**Background**

Coal mines place their power transformers near the face, so that cables stay short and the machines get full voltage. The air there can carry methane and coal dust. Mines need a 630 kVA flameproof dry-type transformer that can be dragged forward as the face moves. The maker is a transformer works with its own winding and plate shops. Its forming press is modest, and tooling money covers small dies only.

**Goals**

- Step 10 kV, 50 Hz down to 693 V or 1,200 V, chosen on site. The 10 kV side adjusts by ±5% with the supply off.
- Impedance 4%, within a tenth. Total loss at full load at most 7 kW.
- Opening any access lid, or pressing an emergency stop, breaks the mine's 24 V pilot loop and trips the upstream switch.
- 200 a year, at a works cost of at most 30,000 euros.

**Constraints**

- At most 3,400 long, 1,100 wide and 1,600 mm high; at most 5.5 t.
- Dragged up 15° roadways, and lifted by slings at four points, of which two may carry everything.
- Underground repair bays have 2 m of clear height. The core and coils must come out there.
- Ambient -5 to 40 °C, natural cooling, no liquid. No outside surface above 150 °C, because of coal dust. Insulation stays within its thermal class. IP54.
- The enclosure passes a 10 bar water test. Plain flameproof joints are at least 25 mm long, with gaps of at most 0.5 mm; threaded ones engage over at least 8 mm.
- Bare 10 kV line terminals keep 120 mm of air to earth and to each other, and withstand a 60 kV impulse.
- Each end of the supply takes two mine cables of 66 to 70 mm diameter. Their lugs fit M12 studs at 10 kV and M20 studs at low voltage. Outside earth connections are M12.

The designer's answer:

**What the brief asks in numbers**

- Line current is 630,000 / (√3 × 10,000) = 36.4 A at 10 kV, and 525 A at 693 V. In delta each low-voltage (LV) winding carries 525 / √3 = 303 A. The same windings in star give 693 × √3 = 1,200 V.
- At 4% impedance a dead short draws 525 / 0.04 = 13.1 kA.
- At 10 bar every square metre of shell carries 1 MN.
- On a 15° slope, with friction of 0.5, 4.7 t needs about 35 kN of pull.

**Fitting a pressure vessel into a roadway**

1. *Section of the shell.* A round tank bears pressure best, but the core alone stands 1,160 mm high, so the tank would be wider than the 1,100 allowed. The shell therefore has an arched roof and floor, and upright sides. The arches are 8 mm plate at 508 mm radius: 1 MPa × 504 / 8 = 63 MPa.

2. *Side walls.* A flat wall 784 mm high would have to be about 45 mm thick. Pressed ribs 102 deep at 80 pitch do the same in 5 mm plate. One rib takes 80 N/mm × 784² / 8 = 6.1 kN m on a section modulus of about 27 cm³, or roughly 225 MPa in S355. Each 80 mm of wall also offers about 255 mm of cooling surface. The folds would stretch lengthwise like a bellows, so two 75 x 14 stringers a side tie the end flanges together.

3. *Cable boxes at the ends.* On a side wall, a box 363 mm deep makes the machine over 1,200 wide. On the roof, whose crown is at 1,332, a box 400 high passes 1,700. At the ends the boxes cost only length, which comes to 3,018. Each box lid weighs 49 kg and swings on upright pins. On a 15° slope its weight turns it with up to 49 × 9.81 × 0.335 × sin 15° = 42 N m, so an open lid left free could swing shut on a fitter's hands. One of its own bolts therefore goes through the open lid into a threaded lug on the box flange, 42.5 from the pins, where it sees 1 kN. Until that bolt is in, the fitter must hold the lid, with about 65 N at its edge.

4. *Core and coils come out endways.* Lifted through the roof, the core's top would reach about 2.3 m before any hook is fitted, and the bay has 2 m. Instead the active part rolls on four flanged wheels along two rails, onto a trestle. In service it stands on shims, bolted down, with its wheels free.

**Keeping a flame inside**

5. *End covers.* Each is 36 mm plate with two inner ribs. Pressure acts on about 0.9 m² out to the sealing cord, so each of the 32 M16 bolts sees 28 kN. At 220 N m a bolt is preloaded to about 70 kN, well above that, and the ribs limit how far the cover bows and opens the gap. From the inside outward come 26 mm of flame path, a 5 mm cord in a groove 4 deep, then the bolts. The cord keeps dust and water out; the metal faces stop the flame. The dowels place a cover but don't carry it, and with its box it weighs about 550 kg, so it must hang in its slings whenever its bolts are out. If they fail, two hooks on the cover catch it on the end flange. Each takes 550 × 9.81 / 2 = 2.7 kN, and its M16 bolt 2.7 × 86 / 18 = 13 kN. Those are resting loads; the jolt of a drop through the 3 mm gap or more has yet to be worked out. They guard the cover until it has been drawn off its dowels and lifted free, over the tow plate. Farther out only the slings carry it.

6. *Cable entries.* A rubber ring 45 long with a 70 bore is squeezed to 40. At constant volume its bore would close to about 64, so it grips cables of 66 to 70.

7. *Steel round the LV stems.* A magnetic ring round a single 303 A stem would heat up. The six currents sum to zero, so only the plate between the stems matters. A stainless disc of 330 diameter weighs about 20 kg; a whole stainless cover would weigh over 300. The cost aim decides for the disc.

**Core and coils**

8. *Core.* Five steps of sheet give 419 cm² of iron. With 46 LV turns, 693 / 46 = 15.07 V a turn, which is 1.62 T.

9. *High-voltage (HV) coils.* In plain layers about 60 turns high, neighbouring turns of two layers would differ by about 1.8 kV, and inner layers would be buried. Discs of up to 11 turns limit this to 22 × 15.07 = 332 V across 4 mm of air, and air reaches both faces. Two stacks in series put the taps at mid-height, which keeps the estimated fault thrust under 14 kN a coil. Taps at 402, 383 and 364 turns give the ±5%.

10. *LV coils.* Each has two layers with a 14 mm air duct between them. Six strands change places five times in each layer, so that they share the current.

11. *Holding the coils.* Four screws a coil press through disc springs with 11 kN each. Six steel tie plates carry this force from the upper clamps to the lower.

**Changing voltage, and tripping**

12. All six LV ends come out on M20 stems 110 apart. Three upright links make delta; two slanted ones make star. One copper link under a roof hatch joins the chosen 10 kV taps.

13. Switches behind both box lids, the hatch and the stop button lie in series in the pilot loop. All stand on fixed steel, so no wire crosses a hinge.

**Making it, 200 a year**

- Walls: five panels a side, pressed one rib a stroke with a small die and butt welded in the valleys.
- Shell and covers: cut plate and rolled arches, welded and stress relieved; then the joint faces are milled. The covers' hooks are bolted on afterwards, because they would stand in the cutter's way.
- Clamps: sawn channel. Clamps and tie plates are reamed together for their pins.
- Coils: wound and impregnated whole. Insulating supports: routed from glass-epoxy laminate, listed as G10.
- Bushings: fired porcelain on copper stems, set in cement. The LV spigots are ground, because they are flame paths.
- Bell mouths: ductile iron castings, machined where they seat.
- Bought: fasteners, disc springs, switches, temperature relay, pilot bushings, glands, lugs and cable.

**Order of assembly**

1. Weld, machine, water test and paint the shell. Cleat the pilot line to the rear rail.
2. Stack the lower yoke and limbs; fit tie plates and lower clamps. Lower the HV coils on, then the LV coils into them.
3. Close the upper yoke, press the coils, and fit bars, tap board and leads.
4. Roll the active part in, jack it by 1 mm, shim it and bolt it down. Fit the stays at the top and the earth leads.
5. Hang each finished cover in its slings, connect its leads while it stands off, lower its hooks over the end flange, then bolt it up.
6. Set the links, close lids and hatch, and test the pilot loop.

**Check against the brief**

| Target | Verdict |
| --- | --- |
| 693 or 1,200 V, ±5% | Met by 46 turns against 402, 383 and 364 |
| Impedance 4% | To be tested; estimate 4.2% |
| Loss 7 kW | To be tested; design figure 6.1 kW |
| Lids and stop trip the supply | Met: four switches in series |
| Size | Met: 3,018 x 990 x 1,433, against 3,400 x 1,100 x 1,600 |
| Mass 5.5 t | Met: rated 4.5 t; summed pieces give about 4.7 t, to which the rating must be raised |
| Dragging | Met at the tow plate: 35 kN shears 2 × 62 × 15 mm at 19 MPa; skid welds to be tested |
| Lifting | Met for an upright pull at the lug: 23 kN on 1,188 mm² beside its hole, 19 MPa; slanted slings to be tested |
| 2 m repair bay | Met: the active part comes out level, its top at 1,300 |
| Surface 150 °C | To be tested; an estimated rise under 78 K gives 118 °C |
| -5 to 40 °C, natural cooling | No fan or liquid is used; temperatures to be tested |
| Insulation class | Missed by the supports: G10 bears about 130 °C, but the HV copper beside it reaches 40 + 115 = 155 °C. They must be of class H laminate; windings to be tested |
| IP54, 10 bar, gap 0.5 | To be tested |
| Flame path 25, threads 8 | Met: 26 at the flat joints, 28 at the stop button fully pressed; the pilot glands' threads engage over 15 |
| 120 mm of air | Not assured, with almost nothing in hand: about 122 between the lugs of two phases inside the shell, but a lug turned by 3° moves its end by 2.5, so the lugs need stops against turning |
| 60 kV impulse | To be tested |
| Cables and studs | Studs met: M12 at 10 kV and for earth, M20 at low voltage. Each end has two entries, but a 70 mm cable has no play in the bell mouth's 70 mm saddle, which must be widened |
| 200 a year, 30,000 euros | Not costed, nor are the works hours counted; both must be done before release. Served by the small rib die, the stainless disc and plain plate work |

A doubt that stays open:

- The LV copper is estimated to rise 125 K, the very limit of class H, so the first machine needs a heat run. If it gets hotter, the LV strands must be made thicker.

A danger that must be removed before release; this need is missed, and the model that follows doesn't have the remedy:

- The temperature relay gives an alarm, but trips nothing by itself. An unheeded alarm could end in a coal dust fire, so a second relay must open the pilot loop, at a temperature to be settled in the heat run. Its place and its wiring into the loop have to be worked out too.

design.py (build123d, millimetres) builds the pieces and their assembly, and ends with product, the parts list, where each made piece names the folder of its shop programs. Its other words: bodies: what moves as one, the first standing still; joins: how the copies of a body hold; joints: a tree, each at 0 in the pose drawn; stops: copies that meet at the end of a range; followers: pushed along until they touch; springs: their two ends; order: each copy with the way it comes from, and how far; show: about six seconds of the product at work; yearly: how many are made in a year; spec: the ratings, loads, sizes and flows of such a product; tools: tool points with their payload; harnesses: wires and cables with their ends, holds and runs, cut to length; tolerances: datums, sizes and fits that matter, by piece. Part 1 of 5:

FILE: design.py
"""Mining flameproof dry-type transformer, 630 kVA, 10 kV to 693 V (delta, as drawn) or 1200 V (star). HV end at +x, LV end at -x."""
from math import acos, asin, ceil, cos, degrees, radians, sin, sqrt, tan

from build123d import *


# Shell
AXIS_Z = 720  # middle of the shell above the ground
SHELL_HALF = 1045
ARC_OFFSET = 104  # centres of the roof and floor arcs, from the middle
ARCH_R, ARCH_T = 508, 8
WALL_Y, WALL_T, WALL_H = 380, 5, 784
RIB_N, RIB_PITCH = 25, 80
PANEL_RIBS = 5  # a wall is butt welded from pressed panels, with the seams in its valleys
RIB_W, RIB_DEPTH, RIB_R = 38, 102, 8
STRIP_Y, STRIP_W, STRIP_T, STRIP_TAPER = 375, 120, 15, 55
STRINGER_N, STRINGER_PITCH = 2, 460
STRINGER_W, STRINGER_T, STRINGER_LAP = 75, 14, 30
SHOULDER = WALL_H / 2 + STRIP_T
FLANGE_Y, FLANGE_R, FLANGE_W, FLANGE_T = 460, 564, 80, 47
COVER_T = 36
COVER_BOSS, COVER_BOSS_R = 3, 20  # the middle stays thicker when the joint face is milled
COVER_RIB_EDGE = [(10, -485), (170, -200), (170, -30), (35, 200), (35, 300), (75, 400), (10, 485)]  # depth, and height from the middle; shallow beside the terminals
COVER_X = SHELL_HALF + FLANGE_T + COVER_T  # outer face
BOLT_EDGE = 25
SIDE_BOLTS, BOLT_PITCH = 7, 120
ARC_BOLTS, BOLT_STEP = 9, 12  # degrees apart
LUG_X, LUG_H, LUG_FOOT, LUG_LEAN = 880, 98, 130, 20
LUG_T, LUG_R, LUG_HOLE = 22, 45, 36
GUSSET, GUSSET_T, GUSSET_Y = 50, 8, 465
EYE_Y, EYE_Z = 290, 626
EYE_T, EYE_R, EYE_HOLE = 15, 38, 42
HOOK_ANGLE, HOOK_W, HOOK_H = 6, 36, 25  # degrees from the crown, between two cover bolts
HOOK_GAP, HOOK_REACH, HOOK_LIP = 3, 51, 12  # room over the end flange and behind it, and how far the lip reaches down there: less than a cover is lifted over its tow plate
HOOK_END, HOOK_TOE = 14, 8
FRAME_T, ROOF_RIB_XS = 20, (-480, 60, 600)  # ribs of roof, floor and covers, and rail seats
DOWEL_D, DOWEL_L = 20, 45  # the dowels place a cover, which hangs in its slings whenever its bolts are out, and keep the flange's sides from spreading (24 kN each at 10 bar)
DOWEL_IN, DOWEL_HOLE, DOWEL_SOCKET = 25, 21, 22  # depth in the flange; size and depth in the cover

# Flameproof joints: from the inside, the flame path, a cord against moisture, then the bolts
FLAME_PATH, CORD_D, GROOVE_W, GROOVE_DEPTH = 26, 5, 7, 4

# Tap hatch
HATCH_X, HATCH_Z, HATCH_W, HATCH_T = 800, 1384, 340, 24
NECK_W, NECK_T, NECK_H = 250, 10, 78
HATCH_BOLTS, HATCH_PITCH = 4, 100
HATCH_OPENING = 210

# Skid
RUNNER_HALF, RUNNER_Y, RUNNER_MITRE = 1272, 215, 52
RUNNER_H, RUNNER_W, RUNNER_T = 70, 60, 7
NOSE_L, NOSE_T = 105, 6
POST_N, POST_PITCH = 3, 595
POST_W, POST_D, POST_T = 65, 40, 6
WEB_W, WEB_T, WEB_Z = 110, 12, 15
EARTH_X, EARTH_Z = 40, 112
TAG_W, TAG_H, TAG_T = 24, 50, 1
TOW_X, TOW_L, TOW_NOSE, TOW_T = 1178, 182, 240, 15
TOW_HOLE, TOW_HOLE_X = 55, 92

# Cable boxes
BOX_Z, BOX_SLOPE = 930, 20
BOX_L, BOX_W, BOX_H, BOX_T = 316, 530, 400, 15
RIM_W, RIM_H, RIM_T, LID_T = 640, 520, 32, 15
RIM_X = COVER_X + BOX_L
LID_X = RIM_X + RIM_T
LID_COLUMNS, LID_ROWS, LID_PITCH = 6, 5, 117
LID_BOSS, BOSS_PLAY = 7, 3  # a boss stiffens the lid across the opening
LID_EYE = 8  # thread for an eye bolt in the lid's upper edge
HINGE_OUT, HINGE_SIDE, HINGE_SPAN, HINGE_PIN = 5, 15, 364, 12
HINGE_R, HINGE_T, HINGE_HEEL, HINGE_TAB = 13, 12, 25, 60
HINGE_PLAY = 0.4  # under the upper leaf: the lower arm carries the lid
PIN_D, PIN_HEAD_D, PIN_HEAD_T, PIN_L = 11.8, 18, 3, 29
PIN_GROOVE_Z = -HINGE_T - 2 * HINGE_PLAY
LID_LUG_OUT = 2 * HINGE_SIDE + (RIM_W - (LID_COLUMNS - 1) * LID_PITCH) / 2  # from the edge of the box flange to a bolt hole of the open lid
LID_LUG_W, LID_LUG_T = 36, 20
HINGE_X, HINGE_Y = LID_X + LID_T + HINGE_OUT, -RIM_W / 2 - HINGE_SIDE
PLATE_W, PLATE_H, PLATE_T = 200, 120, 2  # nameplate
PLATE_Z, PLATE_EDGE = 520, 8

# Cable entries, measured outward from the underside of the box
ENTRY_ALONG, ENTRY_Y = 184, 155
SLEEVE_D, SLEEVE_L, SLEEVE_SPIGOT, SEAL_SEAT = 146, 75, 120, 28
SEAL_D, SEAL_L, SEAL_SQUEEZE = 104, 40, 5
SEAL_LEAD_IN, SEAL_LEAD_ANGLE = 4, 20
CABLE_D, THROAT_D, BLANK_T = 68, 76, 5
PLUNGER_D, SADDLE_D = SEAL_D - 1, CABLE_D + 2
OVAL_T, OVAL_BOLT, OVAL_EAR = 15, 84, 15
BELL_Z = SEAL_SEAT + SEAL_L + 2 * BLANK_T
BELL_SPIGOT, BELL_FLANGE, BELL_NECK, BELL_L = 22, 12, 70, 124
BELL_D, BELL_BORE, BELL_MOUTH, BELL_LIP = 114, 88, 140, 8
BELL_DRAFT, BELL_FILLET, BELL_STOCK = 2, 3, 2
SPOT_FACE_D, SPOT_FACE = 24, 1.5
GRIP_Z, GRIP_Y, GRIP_BOLT, GRIP_WINDOW = 54, 14, 74, 22  # seat of the cable clamp
GRIP_W, GRIP_T, GRIP_EAR, GRIP_SQUEEZE = 20, 10, 13, 12  # the clamp closes to 57, so its ears stay clear on any cable that the ring seals

# Bushings, measured outward from the face of the cover
HV_SPOTS = [(-115, 975), (0, 840), (115, 975)]  # y, z of phases A, B, C
HV_HOLE, HV_CIRCLE = 74, 123  # tank hole for 12 to 36 kV and 250 A, four M10 studs
STUD_L, STUD_OUT = 40, 25
COLLAR_D, COLLAR_T, COLLAR_BORE, COLLAR_RECESS = 146, 12, 62, 66
COLLAR_KEY_SPAN, CEMENT_KEY_W = 67, 8
HV_WAIST_D, HV_WAIST_FLATS, HV_WAIST_Z, HV_WAIST_L = 52, 46, -12, 18
HV_SLOT_L, HV_SLOT_DEPTH = 36, 10
HV_OUT, HV_IN, HV_CORE_D, HV_BORE = 140, 165, 58, 26
HV_SHED_D, HV_SHED_PITCH, HV_SHED_EDGE, HV_CORE_EDGE = 84, 28, 5, 2
HV_NECK_N, HV_NECK_D, HV_NECK_W, HV_NECK_FILLET = 4, 46, 16, 4
HV_STEM_D, HV_SEAT, HV_STUD_L, HV_INNER_STUD_L = 22, 8, 32, 22
HV_KEY_L, HV_KEY_DEPTH = 40, 3
LV_HOLE, LV_PITCH = 45, 110  # tank hole 1/630, stem M20
LV_D, LV_H, LV_INNER_H, LV_EDGE = 80, 50, 35, 4
LV_NECK_D, LV_NECK_W, LV_INNER_NECK_W = 62, 18, 11
LV_SPIGOT, LV_SOCKET, LV_BORE = 55, 19, 24
LV_POCKET_D, LV_POCKET, LV_FLUTE_N, LV_FLUTE_D = 40, 28, 4, 8
LV_STEM_OUT, LV_STEM_IN = 120, 120
LV_FLATS, LV_SHOULDER, LV_SEAT = 30, 26, 66  # the stem's hexagon: 25 of it lie in the cement, and the rest takes a second spanner
STEM_WASHER_D, STEM_WASHER_T, STEM_SPRING_H = 60, 4, 2.5  # the thin nut presses its disc spring from 3.15 to this height, which holds the porcelains on with 6 kN
GASKET_T, GASKET_D = 1.5, 78
KEY_PIN_D, KEY_PIN_L, KEY_R = 8, 17, 31  # a glass-epoxy pin keys each outer porcelain to the plate
KEY_HOLE, KEY_HOLE_DEPTH, KEY_SLOT_W, KEY_SLOT_DEPTH = 8.2, 10, 9, 7
PLUG_D, PLUG_L = 58, 32
LINK_W, LINK_T = 44, 6
INSERT_D, INSERT_SPIGOT, INSERT_RIM = 330, 320, 12  # non-magnetic plate round the LV bushings, seated in a rebate
PILOT_Y, PILOT_Z, PILOT_OUT, PILOT_IN = 190, 730, 22, 50
PILOT_D, PILOT_NOSE_D, PILOT_FLATS, PILOT_HEX_H = 36, 32, 46, 10
PILOT_STUD_D, PILOT_STUD_PITCH, PILOT_STUD_OUT = 4, 14, 12
FLAME_GAP = 0.2  # on the diameter of a spigot

# Stop button and switches
BUTTON_X, BUTTON_Z, BUTTON_TRAVEL, BUTTON_D = 1355, 800, 6, 12
GUIDE_D, GUIDE_IN, GUIDE_FLOOR = 30, 25, 15
GUARD_D, GUARD_BORE, GUARD_H = 56, 44, 46  # the head stands proud through its whole stroke, for a flat palm
BUTTON_TAIL, BUTTON_SHOULDER, BUTTON_PLAY = 34, 16, 0.1
RING_BORE, RING_CORD, RING_GROOVE, RING_Z = 9.3, 1.5, 2, 10  # greased O-ring on the stem, squeezed by a tenth, beyond 28 of flame path
BUTTON_HEAD_D, BUTTON_HEAD_T, BUTTON_EDGE = 40, 12, 5
SPRING_D, SPRING_WIRE, SPRING_COILS = 22, 1.4, 5
SPRING_L, SPRING_FREE = 27, 42  # 12 N at rest, 15 N where the switch trips
SWITCH_L, SWITCH_W, SWITCH_H, SWITCH_Z = 50, 30, 32, 790
SWITCH_HOLES, SWITCH_OUT, SWITCH_PIN = 20, 12, 8
TERMINAL_D, TERMINAL_PITCH, TERMINAL_BAY, TERMINAL_STEP = 4, 12, 9, 12  # screw terminals of switches and relay, each in a bay that keeps its ring from turning
TERMINAL_HEAD_D, TERMINAL_HEAD_H, TERMINAL_GAP = 7, 2.6, 1  # the gap takes one ring terminal
BRACKET_L, BRACKET_W, BRACKET_T, SWITCH_PAD_T = 85, 40, 8, 12
SWITCH_TRAVEL, SWITCH_PRESSED = 6, 4  # the contacts change over at 2, so a switch may stand 2 off either way
SWITCH_SET_BACK = SWITCH_L / 2 + SWITCH_OUT - SWITCH_PRESSED  # from a shut lid to the middle of its switch
GLAND_X, GLAND_Z, GLAND_D, GLAND_L = 1230, 715, 25, 40
GLAND_BODY_D, GLAND_FLATS, GLAND_NUT_Z, GLAND_NUT_H = 30, 36, 22, 14
CONDUIT_L, CONDUIT_W, CONDUIT_T = 130, 20, 2
CONDUIT_X, CONDUIT_Z, CONDUIT_ALONG, CONDUIT_Y = 1280, 750, 270, 120  # on the rear side of each box, and beside both entries on the floor of the LV box
BRIDGE_ROD, BRIDGE_SPAN, BRIDGE_H, BRIDGE_R = 4, 26, 10, 6  # tie bridges, to the middle of the rod
SIDE_BRIDGE_X, FLOOR_BRIDGE_Y = 1192, 208  # in each box, before and after its conduits
ROOF_BRIDGES = [(1030, 5, 90), (950, 13, 180)]  # between HV cover and hatch: x, degrees from the crown to the rear, and heading

# Core and clamps: 1.62 T in 419 cm2 of iron, about 2100 W at no load
PHASES = 3
CORE_X, LIMB_PITCH, WINDOW_H = -70, 530, 680
CORE_STEPS = [(240, 70), (220, 118), (190, 162), (150, 200), (120, 218)]  # sheet width, stack depth
CORE_W, CORE_D = CORE_STEPS[0][0], CORE_STEPS[-1][1]
YOKE_Z = (WINDOW_H + CORE_W) / 2
BOARD_T, BOARD_CORNER = 15, 10
TIE_W, TIE_T, TIE_END, TIE_BOLT_Z = 40, 12, 55, 30
TIE_GROOVE, TIE_GROOVE_DEPTH = 42, 13
TIE_PIN_D, TIE_PIN_L = 16, 26  # a fitted pin takes the 22 kN of a tie plate, so that the clamps can't slip apart
UPPER_HALF, LOWER_HALF, CLAMP_H, CLAMP_W, CLAMP_T = 725, 880, 140, 60, 8
CLAMP_Y = CORE_D / 2 + BOARD_T
CLAMP_HOLE_Y, CLAMP_TOP_Y = 156, 142  # lines of the holes in the flanges, and of the small threads on top
ROD_N, ROD_PITCH, ROD_L = 4, 320, 310  # insulated M12 rods through each yoke, at 18 kN each
ROD_TUBE_D, ROD_TUBE_BORE, ROD_TUBE_L, ROD_HOLE = 16, 12.2, 262, 17
ROD_INSULATOR_D, ROD_INSULATOR_T = 36, 5
BAND_W, LIMB_BAND_N, LIMB_BAND_PITCH, LIMB_BAND_T = 40, 3, 230, 1
SCREW_BLOCK_W, SCREW_BLOCK_T, CLAMP_RIB_T = 50, 15, 10
CLAMP_LUG_Y, CLAMP_LUG_Z = 85, 25
CLAMP_LUG_T, CLAMP_LUG_R, CLAMP_LUG_HOLE = 15, 30, 28
STAY_Y, STAY_Z, STAY_SPAN = 185, 1160, 130
STAY_W, STAY_T, STAY_SLOT, STAY_EDGE = 36, 8, 8, 20
STAY_GAP = 6  # a seat is welded so far behind its stay, and may stand 6 off either way; shims fill what is measured there to 0.25
CLAMP_FOOT, CLAMP_UNDER = (AXIS_Z + z - CLAMP_H / 2 for z in (-YOKE_Z, YOKE_Z))

# Wheels and rails: core and coils are drawn in and out on flanged wheels, from a trestle that carries the rails on
WHEEL_X, WHEEL_D, WHEEL_W, WHEEL_BORE, WHEEL_PLAY = 685, 60, 30, 16, 0.5
WHEEL_FLANGE_D, WHEEL_FLANGE_T, WHEEL_LEAD_IN = 72, 4, 2
WHEEL_WINDOW_L, WHEEL_WINDOW_W, WHEEL_WINDOW_R = 76, WHEEL_W + 2 * WHEEL_PLAY, 5.5
CHEEK_L, CHEEK_H, CHEEK_T = 80, 40, 10
AXLE_D, AXLE_HEAD_D, AXLE_HEAD_T, AXLE_TIP = 15.8, 24, 4, 6
AXLE_CLIP_D, AXLE_GROOVE, AXLE_CLIP_T, AXLE_SLOT = 23, 12, 1.3, 1.35  # DIN 6799
FOOT_X, FOOT_HOLE, FOOT_GAP = 840, 22, 3  # on loaded wheels the gap is 2.8, so on its shims the clamp leaves them free
JACK_X, JACK_BACK = 770, 1  # a screw at each corner lifts the clamp by 1 for shimming, and is then backed off and locked
SHIM_L, SHIM_W, SHIM_NOSE, SHIM_CORNER = 90, 34, 30, 3
SHIM_T, LEAF_T = 2.5, 0.5  # one shim at each foot, and as many leaves as the rail asks for there
DRAW_HOLE, DRAW_HOLE_Z = 25, 20  # for the winch's shackles
RAIL_L, RAIL_W, RAIL_T, RAIL_Y = 2080, 80, 20, 138
RAIL_TOP = CLAMP_FOOT - FOOT_GAP
SEAT_HALF, SEAT_GAP, SEAT_LUG, END_SEAT_X, LIMBER_R = 204, 250, 8, 975, 6
RAIL_BLOCK_L, RAIL_BLOCK_H = 50, 30

# Coils: the LV winding is two layers with an air duct between them, the HV winding two stacks of discs in combs
TURN_VOLTS = 15.07  # 383 to 46 turns; impedance 4.2 %; about 3750 W of load loss at 145 C; the LV copper rises about 125 K, the HV 115 K
LV_TURNS, LV_WIRE, LV_STRANDS, LV_AMPS = 46, (10.6, 3.55), 6, 303
# The LV strands lie two wide and three deep. After each sixth of a layer all move on by one place round the bundle, so each lies equally long at every depth
TRANSPOSITIONS, BUNDLE_W, CRANK_ARC = LV_STRANDS - 1, 22, 20
HV_WIRE, HV_AMPS, WIRE_T = (7.5, 3.75), 36.4, 4  # in aramid paper that adds 0.4; a single wire is drawn 4 thick
# The line enters the upper stack at its top. The lower stack is wound the other way and fed at its foot, so the taps lie at mid-height and a fault's thrust stays under 14 kN a coil
UPPER_DISCS, UPPER_TURNS, LOWER_DISCS, LOWER_TURNS = 18, 192, 20, 210
TAPS, TAP_DISCS = 3, 2  # taps at 402, 383 and 364 turns: each step is a pair of discs with 19 turns
HV_DISC_H, HV_DISC_PITCH, HV_BUILD, STEP_L = 8.2, 12.2, 46, 30  # up to 11 turns a disc: 15 V between turns, and at most 330 V over the air gap between discs
COMB_N, COMB_T, COMB_OVER = 12, 12, 4
COIL_H, LV_BUILD, HV_MARGIN, END_RING = 550, 12, 30, 25  # the margin keeps the HV turns 95 from the yokes
FORMER_R, FORMER_T, FORMER_OVER, BARREL_T, BARREL_OVER = 134, 3, 20, 4, 40  # the former passes the limb's bands with 7 a side
WEDGE_W, WEDGE_T, WEDGE_MITRE = 30, 8, 60
LV_DUCT, HV_DUCT, STICK_T, STICK_N, STICK_EDGE = 14, 12.5, 10, 8, 3
COIL_PLAY, STICK_MITRE = 1.5, 45  # a side, between the LV coil's outer sticks and the HV coil's cylinder
LV_INNER_R = FORMER_R + FORMER_T
LV_OUTER_R = LV_INNER_R + LV_BUILD + LV_DUCT
BARREL_R = LV_OUTER_R + LV_BUILD + STICK_T + COIL_PLAY
HV_INNER_R = BARREL_R + BARREL_T + HV_DUCT
HV_OUTER_R = HV_INNER_R + HV_BUILD
LOWER_ZS = [HV_MARGIN + HV_DISC_H / 2 + k * HV_DISC_PITCH for k in range(LOWER_DISCS)]  # middles of the discs, above the coil's foot
UPPER_ZS = sorted(COIL_H - z for z in LOWER_ZS[:UPPER_DISCS])
COIL_Z, COIL_TOP = AXIS_Z - COIL_H / 2, AXIS_Z + COIL_H / 2
BLOCK_R, BLOCK_ANGLE = 138, 35
BLOCK_L, BLOCK_W, BLOCK_H = 112, 40, 85
BLOCK_SLOT_W, BLOCK_SLOT_DEPTH, BLOCK_HOLE, BLOCK_HOLE_DEPTH = 14, 44, 21, 10
PACKER_R, PACKER_T = 145, 30
PAD_D, PAD_T, PAD_SPIGOT_D, PAD_SPIGOT_L, PAD_SOCKET_D, PAD_SOCKET = 40, 8, 20, 24, 13, 2
DISC_D, DISC_BORE, DISC_PACK = 40, 20.4, 17.5  # three pairs of DIN 2093 A40 on a seat washer: 19.2 high when free, 11 kN as fitted, three times a block's share of the thrust
PAD_R = CLAMP_HOLE_Y / cos(radians(BLOCK_ANGLE))
BLOCK_SLOT_X = BARREL_R + BARREL_T / 2 - PAD_R
BARRIER_T, BARRIER_FRONT, BARRIER_REAR, BARRIER_CORNER = 4, 250, 345, 5
BARRIER_GAP, BARRIER_PLAY = 3, 1  # to each yoke, and under the upper clamps
TONGUE_W, TONGUE_L, TONGUE_SLOT_L, TONGUE_SLOT_W, TONGUE_SLOT_R = 24, 16, 36, 4.4, 2

# Leads, tap board and pilot line
BAR_W, BAR_T = 40, 5
BAR_X, BAR_Y, BAR_Z, BAR_PITCH = -915, 228, 1075, 24
LEAD_X, LEAD_RISE, LV_TAIL_L, LEAD_LAP = 30, 66, 62, 36  # the strands are bent up and out of the coil, and brazed to their lead 60 clear of it
CLEAT_XS, END_CLEAT_X = (-710, -345, -185, 185, 345), -775  # a fault pushes the bars apart with 2.5 kN a metre; the end cleat ties their tails together
CLEAT_Y, CLEAT_L, CLEAT_W, CLEAT_H = 135, 230, 30, 60
BAR_SLOT, CAP_L, CAP_T, CAP_BOLT_L = 5.4, 155, 30, 50
JUMPER_W, JUMPER_X, JUMPER_DROPS = 30, -945, (200, 50, 100, 250, 0, 150)  # from the bars down to the lanes of a, x, b, y, c, z behind the LV cover
BRACE_T, BRACE_EDGE, BRACE_ARCH, BRACE_BOLT_L = 20, 20, 200, 30
LV_LUG_L, LV_LUG_W, LV_LUG_T, LV_CABLE_D = 35, 40, 5, 22
LV_LUG_TILTS, LOOP_REACH = (30, 0, 30, 0, 30, 0), 95  # from the upper stems the cables slant so far, and then hang between the lower stems
LOOP_L, LOOP_SHIFT, LOOP_SAG = 550, 120, 225  # a cable's length between its lugs; its jumper's lug lies so far to the front
TAIL_ZS = [UPPER_ZS[-1], *LOWER_ZS[-1 - TAP_DISCS * (TAPS - 1)::TAP_DISCS]]  # the line end, and the taps from the lowest up
JOINT_X, JOINT_Y, TAIL_L, TAIL_END, CONNECTOR_L = -150, 264, 80, 34, 40  # the HV wire is led out during winding; its soft tails are bent apart for the crimping tool
WRAP_D, WRAP_X, WRAP_L, SHRINK_T = 22, 9, 62, 2  # the tape over an HV joint, and its thickness on an LV lead
LANE_Y, TAP_LANES, TAP_LANE_PITCH = 305, (520, 604, 688), 28  # behind the coils the leads of A, B, C run one above another
LINE_LANES = [(LANE_Y, 1075), (LANE_Y, 1015), (JOINT_Y, 970)]  # y, z; C runs further in, so that its loop hangs clear of the wall
HV_LUG_TURNS = (-90, -10, 175)  # from upright: no lug points at the tap board, and lead C hangs clear of the cover's rib
HV_LEAD_D, LEAD_HOLE = 16, 18
CROSSOVER_L, CROSSOVER_X, CROSSOVER_Y = 400, 10, 295  # in front of each coil a cable joins the foot of the upper stack to the foot of the lower
SUPPORT_X, SUPPORT_T, SUPPORT_Y, SUPPORT_FOOT = 710, 20, 240, 50
TAP_X, TAP_Y = 820, -12  # the middle stud: all bare metal on the board keeps 120 from earth and from the line terminals
TAP_PITCH, PHASE_PITCH = 40, 60  # unlike, so that the link fits across the phases only
TAP_MARGIN, TAP_BOARD_T = 30, 12
TAP_TONGUE_W, TAP_ARM_W, TAP_BRIDGE = 194, 48, 45  # air parts the studs' tongue from the arms on the clamps: the creepage path is 235 long
TAP_BOLT_XS, TAP_BOLT_EDGE = (685, SUPPORT_X), 14
TAP_LINK_W, TAP_LINK_T = 25, 3
TAP_FLATS, TAP_COLLAR_H, TAP_UP, TAP_DOWN = 22, 15, 38, 38
TAP_SUNK, TAP_GROOVE, TAP_HOLE = 3, 22.4, 10.5
HV_LUG_L, HV_LUG_W, HV_LUG_T, HV_LUG_D, TAP_LUG_W = 24, 24, 3, 12, 20
LINE_X = COVER_X - HV_IN - HV_SEAT - (HV_LUG_D / 2 - 1)  # plane of the line lugs' barrels
LEAD_CLEAT_Y, LINE_A_Z, LINE_B_Z = 150, 1190, 1120  # where leads A and B pass the cleat on the tap board
LEAD_CLEAT_FOOT, LEAD_CLEAT_HEEL, LEAD_CLEAT_EDGE, LEAD_CLEAT_RELIEF = 75, 40, 20, 7
LEAD_CLEAT_BOLT_L, LEAD_CLEAT_THREAD = 30, 22
TAP_CLEAT_Z, TAP_CLEAT_SHIFT = 840, (-15, 60)  # its holes lie so far from under the tap lugs, away from the bushing of phase B
TAP_CLEAT_ROOT, TAP_CLEAT_NECK, TAP_CLEAT_SUNK, TAP_CLEAT_SEAT = 90, 40, 3, 21  # its root lies in a groove of the lead support
TAP_CLEAT_BOLT_L, TAP_CLEAT_BOLT_PITCH, TAP_CLEAT_THREAD = 40, 50, 26
CLIP_XS, CLAMP_CLIP_XS, COVER_CLIP_ZS = (-990, -550, -180, 180, 550, 990), (-705, -430, -160), (615, 845, 1190)  # pilot cleats on rail, upper clamp and covers
CLIP_Y, CLIP_SCREW, CLIP_L, CLIP_H, CLIP_EDGE, CLIP_CORNER = 210, 12, 20, 15, 8, 2
CLIP_BORE, CLIP_SQUEEZE, CLIP_MOUTH = 8, 0.6, 1.5  # the groove is shallower than the cable, and rounded at both mouths
BOND_X, BOND_LUG_T = 905, 2  # an earth lead runs from the last hole of each lower clamp to this place on its rail
RELAY_L, RELAY_H, RELAY_Y = 40, 24, 210
RELAY_HOLES, RELAY_FOOT_L, RELAY_FOOT = 60, 76, 2
RELAY_PAD_Y, RELAY_PAD_W, RELAY_PAD_L, RELAY_PAD_T = 133, 85, 95, 12
STRAP_X, STRAP_W, STRAP_T, STRAP_DROP = 220, 20, 0.3, 70
STRIP_BEND = 2  # middle radius of bent copper, in thicknesses

# Wiring; a loop is its free length, and the points that the fitter leads it through
HV_CABLE, PILOT_CABLE = "1x25 red silicone cable 10 kV", "2x1.5 silicone cable"
LV_MM2, BOND_MM2, PILOT_MM2, PILOT_AMPS = 150, 25, 1.5, 0.1
PILOT_CABLE_D, SLEEVED_D, SHEATH_OVER = 7.6, 7, 45  # two wires in their sleeve; a cable's cores part so far beyond its last cleat
RING_REACH, RING_SLACK = 11, 2  # from an M4 ring's hole to the end of its barrel; no wire pulls at its terminal
LINE_LOOPS = [(575, (LINE_X, -120, 1170), (LINE_X, -235, 1050)), (365, (LINE_X, 0, 1090)), (565, (870, 220, 790))]  # to the bushings of A, B, C
RAIL_LOOP = (610, (1050, 150, 240), (1060, 40, 390))  # from the rail to a cover, bowed toward the middle
HATCH_LOOP = (500, (1075, 130, 1240), (1055, -70, 1260))  # a hairpin behind the top of the HV cover
ALARM_LOOP = (670, (-880, 190, 1170), (-1010, 215, 980))  # hangs from the upper clamp, and rises into the top cleat of the LV cover
ALARM_RETURN = (500, (-1084, CLIP_Y, 1235), (-1084, 145, 1235), (-1084, CLIP_Y, 880))  # from there it turns back down the cover
RELAY_SHEATH, RELAY_SHEATH_WAY, RELAY_ARCH = (-130, 208, 1228), (-3, 0, 2), (-178, 182, 1260)  # the alarm cable arches over the clamp's edge
HATCH_SHEATH_X = 880  # the sheath runs on past the edge of the neck
BOND_L, CONDUIT_OVER = 195, 12  # an earth lead; wires run on straight so far beyond a conduit's mouth
LINK_LOOP = (135, (1374, 142, 797), (1388, 200, 799))  # from the stop switch to the HV lid switch
LID_BEND = (-1366, -230, 768)  # round the bracket of the LV lid switch

# Fasteners: across flats, head, nut, washer outside and thickness, clearance hole
FLATS = {4: 7, 6: 10, 8: 13, 10: 16, 12: 18, 16: 24, 20: 30}
HEAD = {6: 4, 8: 5.3, 10: 6.4, 12: 7.5, 16: 10}
NUT = {4: 3.2, 10: 8.4, 12: 10.8, 16: 14.8, 20: 18}
THIN_NUT = 10
WASHER = {4: (9, 0.8), 6: (12, 1.6), 10: (20, 2), 12: (24, 2.5)}
WASHER_BORE = {4: 4.3, 6: 6.4, 8: 8.4, 10: 10.5, 12: 13, 16: 17, 20: 21}
LOCK = {4: (7.6, 0.9), 6: (11.8, 1.6), 10: (18.1, 2.2), 12: (21, 2.5), 16: (27.4, 3.5)}
CONICAL = {12: (29, 3), 16: (39, 4)}  # DIN 6796, pressed flat; on steel bolts only
# Live studs of copper and brass take light disc springs (outside, bore, thickness), which are flat at 3.2, 4.3 and 8.5 kN
LIVE_SPRING = {10: (20, 10.2, 1.25), 12: (23, 12.2, 1.5), 20: (40, 20.4, 2.25)}
LIVE_TORQUE = {10: 10, 12: 15.5, 20: 52}  # N m, to DIN 46200: 5, 6.5 and 13 kN, or 86, 77 and 53 MPa in the threads
CLEAR = {4: 4.5, 6: 6.6, 8: 9, 10: 11, 12: 13.5, 16: 17.5, 20: 21}
PITCH = {4: 0.7, 6: 1, 8: 1.25, 10: 1.5, 12: 1.75, 16: 2, 20: 2.5, GLAND_D: 1.5, PILOT_D: 1.5}
TAP_DRILL = {4: 3.3, 6: 5, 8: 6.8, 10: 8.5, 12: 10.2, 16: 14, GLAND_D: 23.5, PILOT_D: 34.5}
BLIND = {4: 9, 6: 14, 8: 16, 10: 20, 12: 20, 16: 25}  # depth of blind threads in steel
LAMINATE_THREAD = 28  # and of an M10 in laminate
BOLTS = {  # ISO 4017: thread and length
    "Cover bolt": (16, 110), "Foot bolt": (16, 35), "Hook bolt": (16, 50),
    "Lid bolt": (12, 70), "Entry bolt": (12, 65), "Hatch bolt": (12, 40), "Pressure screw": (12, 45), "Jack screw": (12, 45),
    "Earth bolt": (12, 25), "Stay bolt": (12, 25), "Stay seat bolt": (12, 40), "Tie bolt": (12, 20),
    "Support top bolt": (10, 50), "Tap board bolt": (10, 35), "Cable clamp bolt": (10, 35), "Bar cleat bolt": (10, 35), "Support foot bolt": (10, 35),
    "Clamp top bolt": (6, 12), "Relay bolt": (6, 16), "Relay pad bolt": (6, 25),
}
WASHER_BOLTS = {"Pilot cleat bolt": (6, 30), "Earth lead bolt": (10, 25)}  # with a captive lock washer and plain washer, which can't drop into the shell
WELD_NUT = (10, 17, 8)  # DIN 928: thread, across flats and height
HIGH_TENSILE = ("Cover bolt", "Lid bolt")  # class 10.9 with nuts of class 10, tightened to 220 and 90 N m
SWITCH_SCREW, PLATE_SCREW = (4, 40, 7, 4), (4, 8, 8, 3.1)  # thread, length, and the head across and high
CLIP_D, CLIP_GROOVE, CLIP_T, CLIP_SLOT = 18.5, 9, 1.1, 1.15  # DIN 6799
CHAMFER, WELD_PLAY = 1, 0.5

UP = (Align.CENTER, Align.CENTER, Align.MIN)
SIDES = (-1, 1)


def row(count, pitch):
    return [(k - (count - 1) / 2) * pitch for k in range(count)]


def border(columns, rows, pitch):
    us, vs = row(columns, pitch), row(rows, pitch)
    return [(u, v) for u in us for v in vs if u in (us[0], us[-1]) or v in (vs[0], vs[-1])]


def polar(r, angle):
    return r * cos(radians(angle)), r * sin(radians(angle))


def floor_under(y):
    return AXIS_Z - ARC_OFFSET - sqrt(ARCH_R**2 - y**2)


COVER_HOLES = [(s * (FLANGE_Y - BOLT_EDGE), z) for s in SIDES for z in row(SIDE_BOLTS, BOLT_PITCH)] + [
    (y, s * (ARC_OFFSET + z)) for s in SIDES for y, z in (polar(FLANGE_R - BOLT_EDGE, 90 + a) for a in row(ARC_BOLTS, BOLT_STEP))]
LID_HOLES = border(LID_COLUMNS, LID_ROWS, LID_PITCH)
DOWELS = [(s * (FLANGE_Y - BOLT_EDGE), z) for s in SIDES for z in row(SIDE_BOLTS - 1, BOLT_PITCH)]
OVAL_HOLES = [(0, s * OVAL_BOLT) for s in SIDES]
HATCH_HOLES = border(HATCH_BOLTS, HATCH_BOLTS, HATCH_PITCH)
COLLAR_HOLES = [polar(HV_CIRCLE / 2, a) for a in range(45, 360, 90)]
HV_HOLES = [(y, z - AXIS_Z) for y, z in HV_SPOTS]
STUD_HOLES = [(y + u, z + v) for y, z in HV_HOLES for u, v in COLLAR_HOLES]
PILOT_STUDS = [(u, v) for v in row(2, PILOT_STUD_PITCH) for u in row(2, PILOT_STUD_PITCH)]  # 1 and 2 below, 3 and 4 above
PLATE_HOLES = [(s * (PLATE_W / 2 - PLATE_EDGE), t * (PLATE_H / 2 - PLATE_EDGE)) for s in SIDES for t in SIDES]
PLATE_SCREWS = [(u, PLATE_Z + v) for u, v in PLATE_HOLES]
# y, z of the winding ends a, x, b, y, c, z: three upright links give delta; two across x, z, y give star, and the third then packs the upper one's outer end
LV_SPOTS = [(y, BOX_Z + z) for y, z in (*(polar(LV_PITCH, angle) for angle in (150, 330, 90, 210, 30)), (0, 0))]
LV_HOLES = [*[(y, z - BOX_Z) for y, z in LV_SPOTS], (0, -LV_PITCH)]
KEY_HOLES = [(y, z - KEY_R) for y, z in LV_HOLES[:-1]]
LANES = [[line, *[(LANE_Y, middle + z) for z in row(TAPS, TAP_LANE_PITCH)]] for line, middle in zip(LINE_LANES, TAP_LANES)]
LIMB_XS = [CORE_X + x for x in row(PHASES, LIMB_PITCH)]
PANEL_XS = row(RIB_N // PANEL_RIBS, PANEL_RIBS * RIB_PITCH)
ROD_HOLES = [(x, 0) for x in row(ROD_N, ROD_PITCH)]
LEAD_XS = [x + s * LEAD_X for x in LIMB_XS for s in SIDES]
LV_ENDS = ("a", "x", "b", "y", "c", "z")


def half_section(points):
    """The outline (radius, z) of a piece that is round about z."""
    with BuildSketch(Plane.XZ) as section:
        with BuildLine():
            Polyline(*points, close=True)
        make_face()
    return section.sketch


def ring(outside, inside, length):
    with BuildPart() as part:
        with BuildSketch():
            Circle(outside / 2)
            Circle(inside / 2, mode=Mode.SUBTRACT)
        extrude(amount=length)
    return part.part


def shell_outline(inset=0):
    with BuildSketch(Plane.YZ) as outline:
        y, r = FLANGE_Y - inset, FLANGE_R - inset
        corner = ARC_OFFSET + sqrt(r**2 - y**2)
        with BuildLine():
            for s in SIDES:
                Line((s * y, -s * corner), (s * y, s * corner))
                ThreePointArc((s * y, s * corner), (0, s * (ARC_OFFSET + r)), (-s * y, s * corner))
        make_face()
    return outline.sketch


def arch_section(half_angle):
    with BuildSketch(Plane.YZ) as section:
        Circle(ARCH_R)
        Circle(ARCH_R - ARCH_T, mode=Mode.SUBTRACT)
        Polygon((0, 0), polar(3 * ARCH_R, 90 - half_angle), polar(3 * ARCH_R, 90 + half_angle), align=None, mode=Mode.INTERSECT)
    return section.sketch


def channel_section(height, width, wall, plane=Plane.YZ):
    """Back on the origin, open toward the plane's first axis."""
    with BuildSketch(plane) as section:
        Rectangle(width, height, align=(Align.MIN, Align.CENTER))
        with Locations((wall, 0)):
            Rectangle(width, height - 2 * wall, align=(Align.MIN, Align.CENTER), mode=Mode.SUBTRACT)
    return section.sketch


def drill(plane, spots, d, depth=None):
    """Holes in the piece being built, through or to a depth under the plane."""
    with Locations(*[plane.location * Pos(u, v) for u, v in spots]):
        if depth:
            Cylinder(d / 2, depth, align=(Align.CENTER, Align.CENTER, Align.MAX), mode=Mode.SUBTRACT)
        else:
            Hole(d / 2)


def core_depth(d, depth=None):
    return (depth or BLIND[d]) + 3 * PITCH[d]


def tap_blind(plane, spots, d, depth=None):
    drill(plane, spots, d, depth or BLIND[d])
    drill(plane, spots, TAP_DRILL[d], core_depth(d, depth))


def bore_with_lead_in(plane, spots, d):
    with Locations(*[plane.location * Pos(u, v) for u, v in spots]):
        CounterSinkHole(d / 2, d / 2 + CHAMFER, counter_sink_angle=90)


def cord_groove(opening):
    """The plan of the groove that runs round an opening, beyond the flame path."""
    return Face(opening.wire().offset_2d(FLAME_PATH + GROOVE_W), [opening.wire().offset_2d(FLAME_PATH)])


def make_cord(opening):
    """A spliced ring of round cord, drawn free: the cover squeezes it by a fifth."""
    line = opening.wire().offset_2d(FLAME_PATH + GROOVE_W / 2)
    with BuildPart() as part:
        with BuildSketch(Plane(line @ 0, z_dir=line % 0)):
            Circle(CORD_D / 2)
        sweep(path=line)
    return part.part


# ---------------------------------------------------------------- shell

ARCH_IN = ARCH_R - ARCH_T
ARCH_ANGLE = degrees(acos((SHOULDER - ARC_OFFSET) / ARCH_IN))
NECK_ANGLE = degrees(asin(NECK_W / 2 / ARCH_IN))


def make_floor():
    with BuildPart() as part:
        extrude(arch_section(ARCH_ANGLE), SHELL_HALF, both=True)
    return part.part


def make_roof():
    with BuildPart() as part:
        extrude(arch_section(ARCH_ANGLE), SHELL_HALF, both=True)
        opening = Pos(HATCH_X, 0, 0) * arch_section(NECK_ANGLE)
        extrude(opening, NECK_W / 2, both=True, mode=Mode.SUBTRACT)
    return part.part


def corrugated_panel(ribs, margin=0):
    """From the middle of a valley over so many ribs to the middle of another, and on by a flat margin."""
    start, end = -ribs * RIB_PITCH / 2, ribs * RIB_PITCH / 2 + margin

    def face_line(half, root, crest, root_r, crest_r):
        folds = [p for x in row(ribs, RIB_PITCH) for p in (
            (x - half - root_r, root), (x - half, root + root_r), (x - half, crest - crest_r), (x - half + crest_r, crest),
            (x + half - crest_r, crest), (x + half, crest - crest_r), (x + half, root + root_r), (x + half + root_r, root))]
        points = [(start, root), *folds, (end, root)]
        flats = [Edge.make_line(a, b) for a, b in zip(points[::2], points[1::2])]
        headings = ribs * [(1, 0), (0, 1), (1, 0), (0, -1)]
        return flats + [Edge.make_tangent_arc(a, heading, b) for a, heading, b in zip(folds[::2], headings, folds[1::2])]

    inside = face_line(RIB_W / 2 - WALL_T, 0, RIB_DEPTH - WALL_T, RIB_R + WALL_T, RIB_R)
    outside = face_line(RIB_W / 2, WALL_T, RIB_DEPTH, RIB_R, RIB_R + WALL_T)
    ends = [Edge.make_line((x, 0), (x, WALL_T)) for x in (start, end)]
    with BuildPart() as part:
        with BuildSketch(Plane.XY.offset(-WALL_H / 2)):
            add(Face(Wire(inside + outside + ends)))
        extrude(amount=WALL_H)
    return part.part


def make_corrugated_wall():
    return corrugated_panel(PANEL_RIBS)


def make_corrugated_wall_end():
    return corrugated_panel(PANEL_RIBS, SHELL_HALF - RIB_N * RIB_PITCH / 2)


def make_closing_strip():
    # Both edges run out flush with the end flange, so that no notch lies in the weld
    end = [(SHELL_HALF - STRIP_TAPER, 0), (SHELL_HALF, WALL_Y - STRIP_Y), (SHELL_HALF, FLANGE_Y - STRIP_Y), (SHELL_HALF - STRIP_TAPER, STRIP_W)]
    with BuildPart() as part:
        with BuildSketch():
            Polygon(*end, *[(-x, y) for x, y in end[::-1]], align=None)
        extrude(amount=STRIP_T / 2, both=True)
    return part.part


def make_stringer():
    # Ties the end flanges together across the wall's folds, which would stretch like a bellows under pressure
    with BuildPart() as part:
        Box(2 * (SHELL_HALF + STRINGER_LAP), STRINGER_T, STRINGER_W, align=(Align.CENTER, Align.MAX, Align.CENTER))
    return part.part


def make_stay_seat():
    with BuildPart() as part:
        with BuildSketch(Plane.YZ):
            with Locations((-STAY_EDGE, -STAY_EDGE)):
                RectangleRounded(STAY_SPAN, STAY_SPAN, STAY_EDGE, align=Align.MIN)
            with Locations((-STAY_Y - STAY_SPAN, AXIS_Z + ARC_OFFSET - STAY_Z)):
                Circle(ARCH_IN, mode=Mode.INTERSECT)
        extrude(amount=CLAMP_LUG_T / 2, both=True)
        drill(Plane.YZ, [(0, 0)], 12)
    return part.part


def make_roof_rib():
    with BuildPart() as part:
        with BuildSketch(Plane.YZ):
            Circle(ARCH_IN)
            Circle(FLANGE_R - FLANGE_W, mode=Mode.SUBTRACT)
            with Locations((0, SHOULDER - ARC_OFFSET)):
                Rectangle(2 * ARCH_R, ARCH_R, align=(Align.CENTER, Align.MIN), mode=Mode.INTERSECT)
        extrude(amount=FRAME_T / 2, both=True)
    return part.part


def make_floor_rib():
    # Carries a rail seat's frame on from the rail to the closing strip
    with BuildPart() as part:
        add(make_roof_rib())
        split(bisect_by=Plane.ZX.offset(RAIL_Y + RAIL_W))
    return part.part


def make_end_flange():
    opening, joint_face = shell_outline(FLANGE_W), Plane.YZ.offset(FLANGE_T)
    with BuildPart() as part:
        extrude(shell_outline(), FLANGE_T)
        extrude(opening, FLANGE_T, mode=Mode.SUBTRACT)
        extrude(Pos(FLANGE_T, 0, 0) * cord_groove(opening), GROOVE_DEPTH, dir=(-1, 0, 0), mode=Mode.SUBTRACT)
        drill(joint_face, COVER_HOLES, CLEAR[16])
        drill(joint_face, DOWELS, DOWEL_D, DOWEL_IN)
    return part.part


def make_lifting_lug():
    with BuildPart() as part:
        with BuildSketch(Plane.YZ):
            Polygon((LUG_R - LUG_FOOT, -LUG_H), (LUG_R, -LUG_H), (LUG_R, 0), polar(LUG_R, 180 - LUG_LEAN), align=None)
            Circle(LUG_R)
            Circle(LUG_HOLE / 2, mode=Mode.SUBTRACT)
            with Locations((LUG_R - STRIP_Y - STRIP_W, ARC_OFFSET - SHOULDER - LUG_H)):
                Circle(ARCH_R, mode=Mode.SUBTRACT)
        extrude(amount=LUG_T / 2, both=True)
    return part.part


def make_lug_gusset():
    with BuildPart() as part:
        with BuildSketch(Plane.XZ):
            Polygon((0, 0), (GUSSET, 0), (0, GUSSET), align=None)
        extrude(amount=GUSSET_T / 2, both=True)
    return part.part


def make_neck_plate():
    with BuildPart() as part:
        Box(NECK_W - NECK_T, NECK_T, NECK_H, align=Align.MIN)
    return part.part


def hatch_opening():
    with BuildSketch() as opening:
        RectangleRounded(HATCH_OPENING, HATCH_OPENING, NECK_T)
    return opening.sketch


def make_hatch_flange():
    with BuildPart() as part:
        Box(HATCH_W, HATCH_W, HATCH_T, align=UP)
        extrude(hatch_opening(), HATCH_T, mode=Mode.SUBTRACT)
        extrude(Pos(0, 0, HATCH_T) * cord_groove(hatch_opening()), GROOVE_DEPTH, dir=(0, 0, -1), mode=Mode.SUBTRACT)
        drill(Plane.XY, HATCH_HOLES, 12)
    return part.part


def make_hatch_lid():
    with BuildPart() as part:
        Box(HATCH_W, HATCH_W, LID_T, align=UP)
        drill(Plane.XY, HATCH_HOLES, CLEAR[12])
    return part.part


def make_rail_seat():
    # A cross frame that carries both rails, sets their gauge by two lugs and dips under the lower yoke; the notch lets the test water out
    centre = AXIS_Z - ARC_OFFSET - RAIL_TOP + RAIL_T
    with BuildPart() as part:
        with BuildSketch(Plane.YZ):
            Rectangle(2 * SEAT_HALF, RAIL_W, align=(Align.CENTER, Align.MAX))
            Rectangle(2 * RAIL_Y, 2 * SEAT_LUG)
            with Locations((0, centre)):
                Circle(ARCH_IN, mode=Mode.INTERSECT)
        extrude(amount=FRAME_T / 2, both=True)
        with BuildSketch(Plane.YZ):
            Rectangle(SEAT_GAP, 2 * RAIL_W)
            with Locations((0, centre)):
                Circle(FLANGE_R - FLANGE_W, mode=Mode.INTERSECT)
        extrude(amount=FRAME_T, both=True, mode=Mode.SUBTRACT)
        drill(Plane.YZ, [(0, centre - ARCH_IN)], 2 * LIMBER_R)
    return part.part


def make_rail_block():
    # Stops the active part over its bolt holes; it stands on the end seat beside the rail, out of the shims' way
    with BuildPart() as part:
        Box(RAIL_BLOCK_L, RAIL_T, RAIL_BLOCK_H, align=UP)
    return part.part


RAIL_MID = RAIL_Y + RAIL_W / 2
RAIL_HOLES = [(CORE_X + s * FOOT_X, CLAMP_HOLE_Y - RAIL_MID) for s in SIDES]
CLIP_HOLES = [(x, CLIP_Y - CLIP_SCREW - RAIL_MID) for x in CLIP_XS]
BOND_HOLE = (BOND_X, 0)


def make_rail():
    with BuildPart() as part:
        Box(RAIL_L, RAIL_W, RAIL_T)
        drill(Plane.XY, RAIL_HOLES, 16)
        drill(Plane.XY, CLIP_HOLES, 6)
        drill(Plane.XY, [BOND_HOLE], 10)  # the face round it is masked against paint
    return part.part

# ---------------------------------------------------------------- skid

def make_runner():
    heel = RUNNER_HALF - RUNNER_H * tan(radians(RUNNER_MITRE))
    with BuildPart() as part:
        extrude(channel_section(RUNNER_H, RUNNER_W, RUNNER_T, Plane.ZY), RUNNER_HALF, both=True)
        with BuildSketch():
            Polygon((heel, RUNNER_H / 2), (-heel, RUNNER_H / 2), (-RUNNER_HALF, -RUNNER_H / 2), (RUNNER_HALF, -RUNNER_H / 2), align=None)
        extrude(amount=RUNNER_W, mode=Mode.INTERSECT)
    return part.part


def make_runner_nose():
    with BuildPart() as part:
        Box(NOSE_L, RUNNER_W, NOSE_T, align=(Align.MAX, Align.CENTER, Align.MAX))
    return part.part


POST_H = floor_under(RUNNER_Y + POST_D - POST_T) - RUNNER_H
POST_MITRE = degrees(asin((RUNNER_Y + POST_D - POST_T) / ARCH_R))
WEB_H = floor_under(RUNNER_Y - WEB_T / 2) - WEB_Z
WEB_MITRE = degrees(asin((RUNNER_Y - WEB_T / 2) / ARCH_R))


def make_post():
    with BuildPart() as part:
        extrude(channel_section(POST_W, POST_D, POST_T, Plane.XY.rotated((0, 0, 90))), 2 * POST_H)
        split(bisect_by=Plane((0, POST_T, POST_H), z_dir=(0, *polar(1, 90 - POST_MITRE))), keep=Keep.BOTTOM)
    return part.part


def make_post_plate():
    with BuildPart() as part:
        Box(WEB_W, WEB_T, 2 * WEB_H, align=(Align.CENTER, Align.MIN, Align.MIN))
        split(bisect_by=Plane((0, WEB_T / 2, WEB_H), z_dir=(0, *polar(1, 90 - WEB_MITRE))), keep=Keep.BOTTOM)
    return part.part


def make_earth_plate():
    with BuildPart() as part:
        add(make_post_plate())
        drill(Plane.XZ, [(EARTH_X, EARTH_Z - WEB_Z)], 12)
    return part.part


def make_earth_tag():
    with BuildPart() as part:
        with BuildSketch():
            with Locations((0, (TAG_H - TAG_W) / 2)):
                RectangleRounded(TAG_W, TAG_H, TAG_W / 4)
        extrude(amount=TAG_T)
        Hole(CLEAR[12] / 2)
    return part.part


def make_tow_plate():
    edge = [(0, RUNNER_Y), (RUNNER_HALF - TOW_X, RUNNER_Y), (TOW_L, TOW_NOSE / 2)]
    with BuildPart() as part:
        with BuildSketch():
            Polygon(*[(x, -y) for x, y in edge], *edge[::-1], align=None)
        extrude(amount=TOW_T)
        drill(Plane.XY, [(TOW_HOLE_X, 0)], TOW_HOLE)
    return part.part


# ---------------------------------------------------------------- covers and cable boxes

def cover_boss():
    with BuildSketch(Plane.YZ) as boss:
        add(Plane.YZ.to_local_coords(shell_outline(FLANGE_W + BOSS_PLAY)))
        fillet(boss.vertices(), COVER_BOSS_R)
    return boss.sketch


COVER_INSIDE = Plane((-COVER_T - COVER_BOSS, 0, 0), (0, -1, 0), (-1, 0, 0))
INSERT_SPOT = (0, BOX_Z - AXIS_Z)
HOOK_SEATS = [Plane((-COVER_T / 2, y, ARC_OFFSET + z), (1, 0, 0), (0, y, z)) for y, z in (polar(FLANGE_R, 90 + s * HOOK_ANGLE) for s in SIDES)]


def cover_holes(rear):
    """Rear is the sign of the cover's y at the machine's back. Pilot bushing and earth bolt as seen from outside, and the pilot cleats' screws from inside."""
    low = PILOT_Z - AXIS_Z
    return (rear * PILOT_Y, low), (-rear * PILOT_Y, low), [(rear * (CLIP_SCREW - CLIP_Y), z - AXIS_Z) for z in COVER_CLIP_ZS]


def cover_plate(rear):
    pilot, earth, cleats = cover_holes(rear)
    with BuildPart() as part:
        extrude(shell_outline(), -COVER_T)
        extrude(cover_boss(), -COVER_T - COVER_BOSS)
        drill(Plane.YZ, COVER_HOLES, CLEAR[16])
        drill(Plane((-COVER_T, 0, 0), (0, -1, 0), (-1, 0, 0)), DOWELS, DOWEL_HOLE, DOWEL_SOCKET)
        drill(Plane.YZ, [pilot], PILOT_D)
        tap_blind(Plane.YZ, [earth], 12)
        tap_blind(COVER_INSIDE, cleats, 6)
        for seat in HOOK_SEATS:
            tap_blind(seat, [(0, 0)], 16)
    return part.part


def make_hv_cover():
    with BuildPart() as part:
        add(cover_plate(rear=1))
        bore_with_lead_in(Plane.YZ, HV_HOLES, HV_HOLE)
        tap_blind(Plane.YZ, STUD_HOLES, 10)
    return part.part


def make_lv_cover():
    with BuildPart() as part:
        add(cover_plate(rear=-1))
        drill(Plane.YZ, [INSERT_SPOT], INSERT_SPIGOT + WELD_PLAY)
        drill(Plane.YZ, [INSERT_SPOT], INSERT_D + WELD_PLAY, INSERT_RIM)
        tap_blind(Plane.YZ, PLATE_SCREWS, 4)
    return part.part


def make_cover_rib():
    # In line with the side of the cable box: it stiffens the cover, so that the flame gap stays under 0.5 at 10 bar
    (_, low), *_, (_, high) = COVER_RIB_EDGE
    with BuildPart() as part:
        with BuildSketch(Plane.XZ):
            Polygon((0, high), (0, low), *COVER_RIB_EDGE, align=None)
        extrude(amount=FRAME_T / 2, both=True)
    return part.part


def make_bushing_plate():
    # Austenitic steel: no magnetic ring closes round a single LV stem
    with BuildPart() as part:
        with BuildSketch(Plane.YZ):
            Circle(INSERT_SPIGOT / 2)
        extrude(amount=-COVER_T)
        chamfer(part.faces().sort_by(Axis.X)[0].edges(), CHAMFER)
        with BuildSketch(Plane.YZ):
            Circle(INSERT_D / 2)
        extrude(amount=-INSERT_RIM)
        bore_with_lead_in(Plane.YZ, LV_HOLES, LV_HOLE)
        drill(Plane.YZ, KEY_HOLES, KEY_HOLE, KEY_HOLE_DEPTH)
    return part.part


def make_cover_eye():
    with BuildPart() as part:
        with BuildSketch(Plane.YZ):
            Circle(EYE_R)
            Rectangle(2 * EYE_R, 2 * EYE_R, align=(Align.CENTER, Align.MAX))
            Circle(EYE_HOLE / 2, mode=Mode.SUBTRACT)
            with Locations((-EYE_Y, ARC_OFFSET - EYE_Z)):
                Circle(FLANGE_R, mode=Mode.SUBTRACT)
        extrude(amount=EYE_T / 2, both=True)
    return part.part


def make_cover_hook():
    # Catches the cover on the end flange if its slings fail; the toe on the cover's outer face keeps the hook from turning
    face, lip = COVER_T / 2, -COVER_T / 2 - FLANGE_T - HOOK_REACH
    with BuildPart() as part:
        with BuildSketch(Plane.XZ):
            Polygon((lip - HOOK_END, -HOOK_LIP), (lip, -HOOK_LIP), (lip, HOOK_GAP), (HOOK_GAP - face, HOOK_GAP), (HOOK_GAP - face, 0), (face, 0),
                    (face, -HOOK_TOE), (face + HOOK_END, -HOOK_TOE), (face + HOOK_END, HOOK_H), (lip - HOOK_END, HOOK_H), align=None)
        extrude(amount=HOOK_W / 2, both=True)
        drill(Plane.XY, [(0, 0)], CLEAR[16])
    return part.part


BOX_DROP = BOX_L * tan(radians(BOX_SLOPE))
BOX_INSIDE = BOX_W / 2 - BOX_T
BUTTON_SPOT, GLAND_SPOT = (BUTTON_X - COVER_X, BUTTON_Z - BOX_Z), (GLAND_X - COVER_X, GLAND_Z - BOX_Z)


def make_box_side():
    with BuildPart() as part:
        with BuildSketch(Plane.XZ):
            Polygon((0, -BOX_H / 2 - BOX_DROP), (BOX_L, -BOX_H / 2), (BOX_L, BOX_H / 2), (0, BOX_H / 2), align=None)
        extrude(amount=BOX_T / 2, both=True)
    return part.part


def make_gland_side():
    with BuildPart() as part:
        add(make_box_side())
        drill(Plane.XZ, [GLAND_SPOT], GLAND_D)
    return part.part


def make_button_side():
    with BuildPart() as part:
        add(make_gland_side())
        drill(Plane.XZ, [BUTTON_SPOT], GUIDE_D)
    return part.part


def make_box_top():
    with BuildPart() as part:
        Box(BOX_L, 2 * BOX_INSIDE, BOX_T, align=(Align.MIN, Align.CENTER, Align.MAX))
    return part.part


def make_box_floor():
    start = BOX_T * tan(radians(BOX_SLOPE))
    with BuildPart() as part:
        with Locations((start, 0, 0)):
            Box(BOX_L / cos(radians(BOX_SLOPE)) - start, 2 * BOX_INSIDE, BOX_T, align=(Align.MIN, Align.CENTER, Align.MIN))
        drill(Plane.XY, [(ENTRY_ALONG, s * ENTRY_Y) for s in SIDES], SLEEVE_SPIGOT + WELD_PLAY)
    return part.part


def box_opening(inset=0):
    with BuildSketch(Plane.YZ) as opening:
        RectangleRounded(2 * (BOX_INSIDE - inset), BOX_H - 2 * (BOX_T + inset), BOX_T - inset)
    return opening.sketch
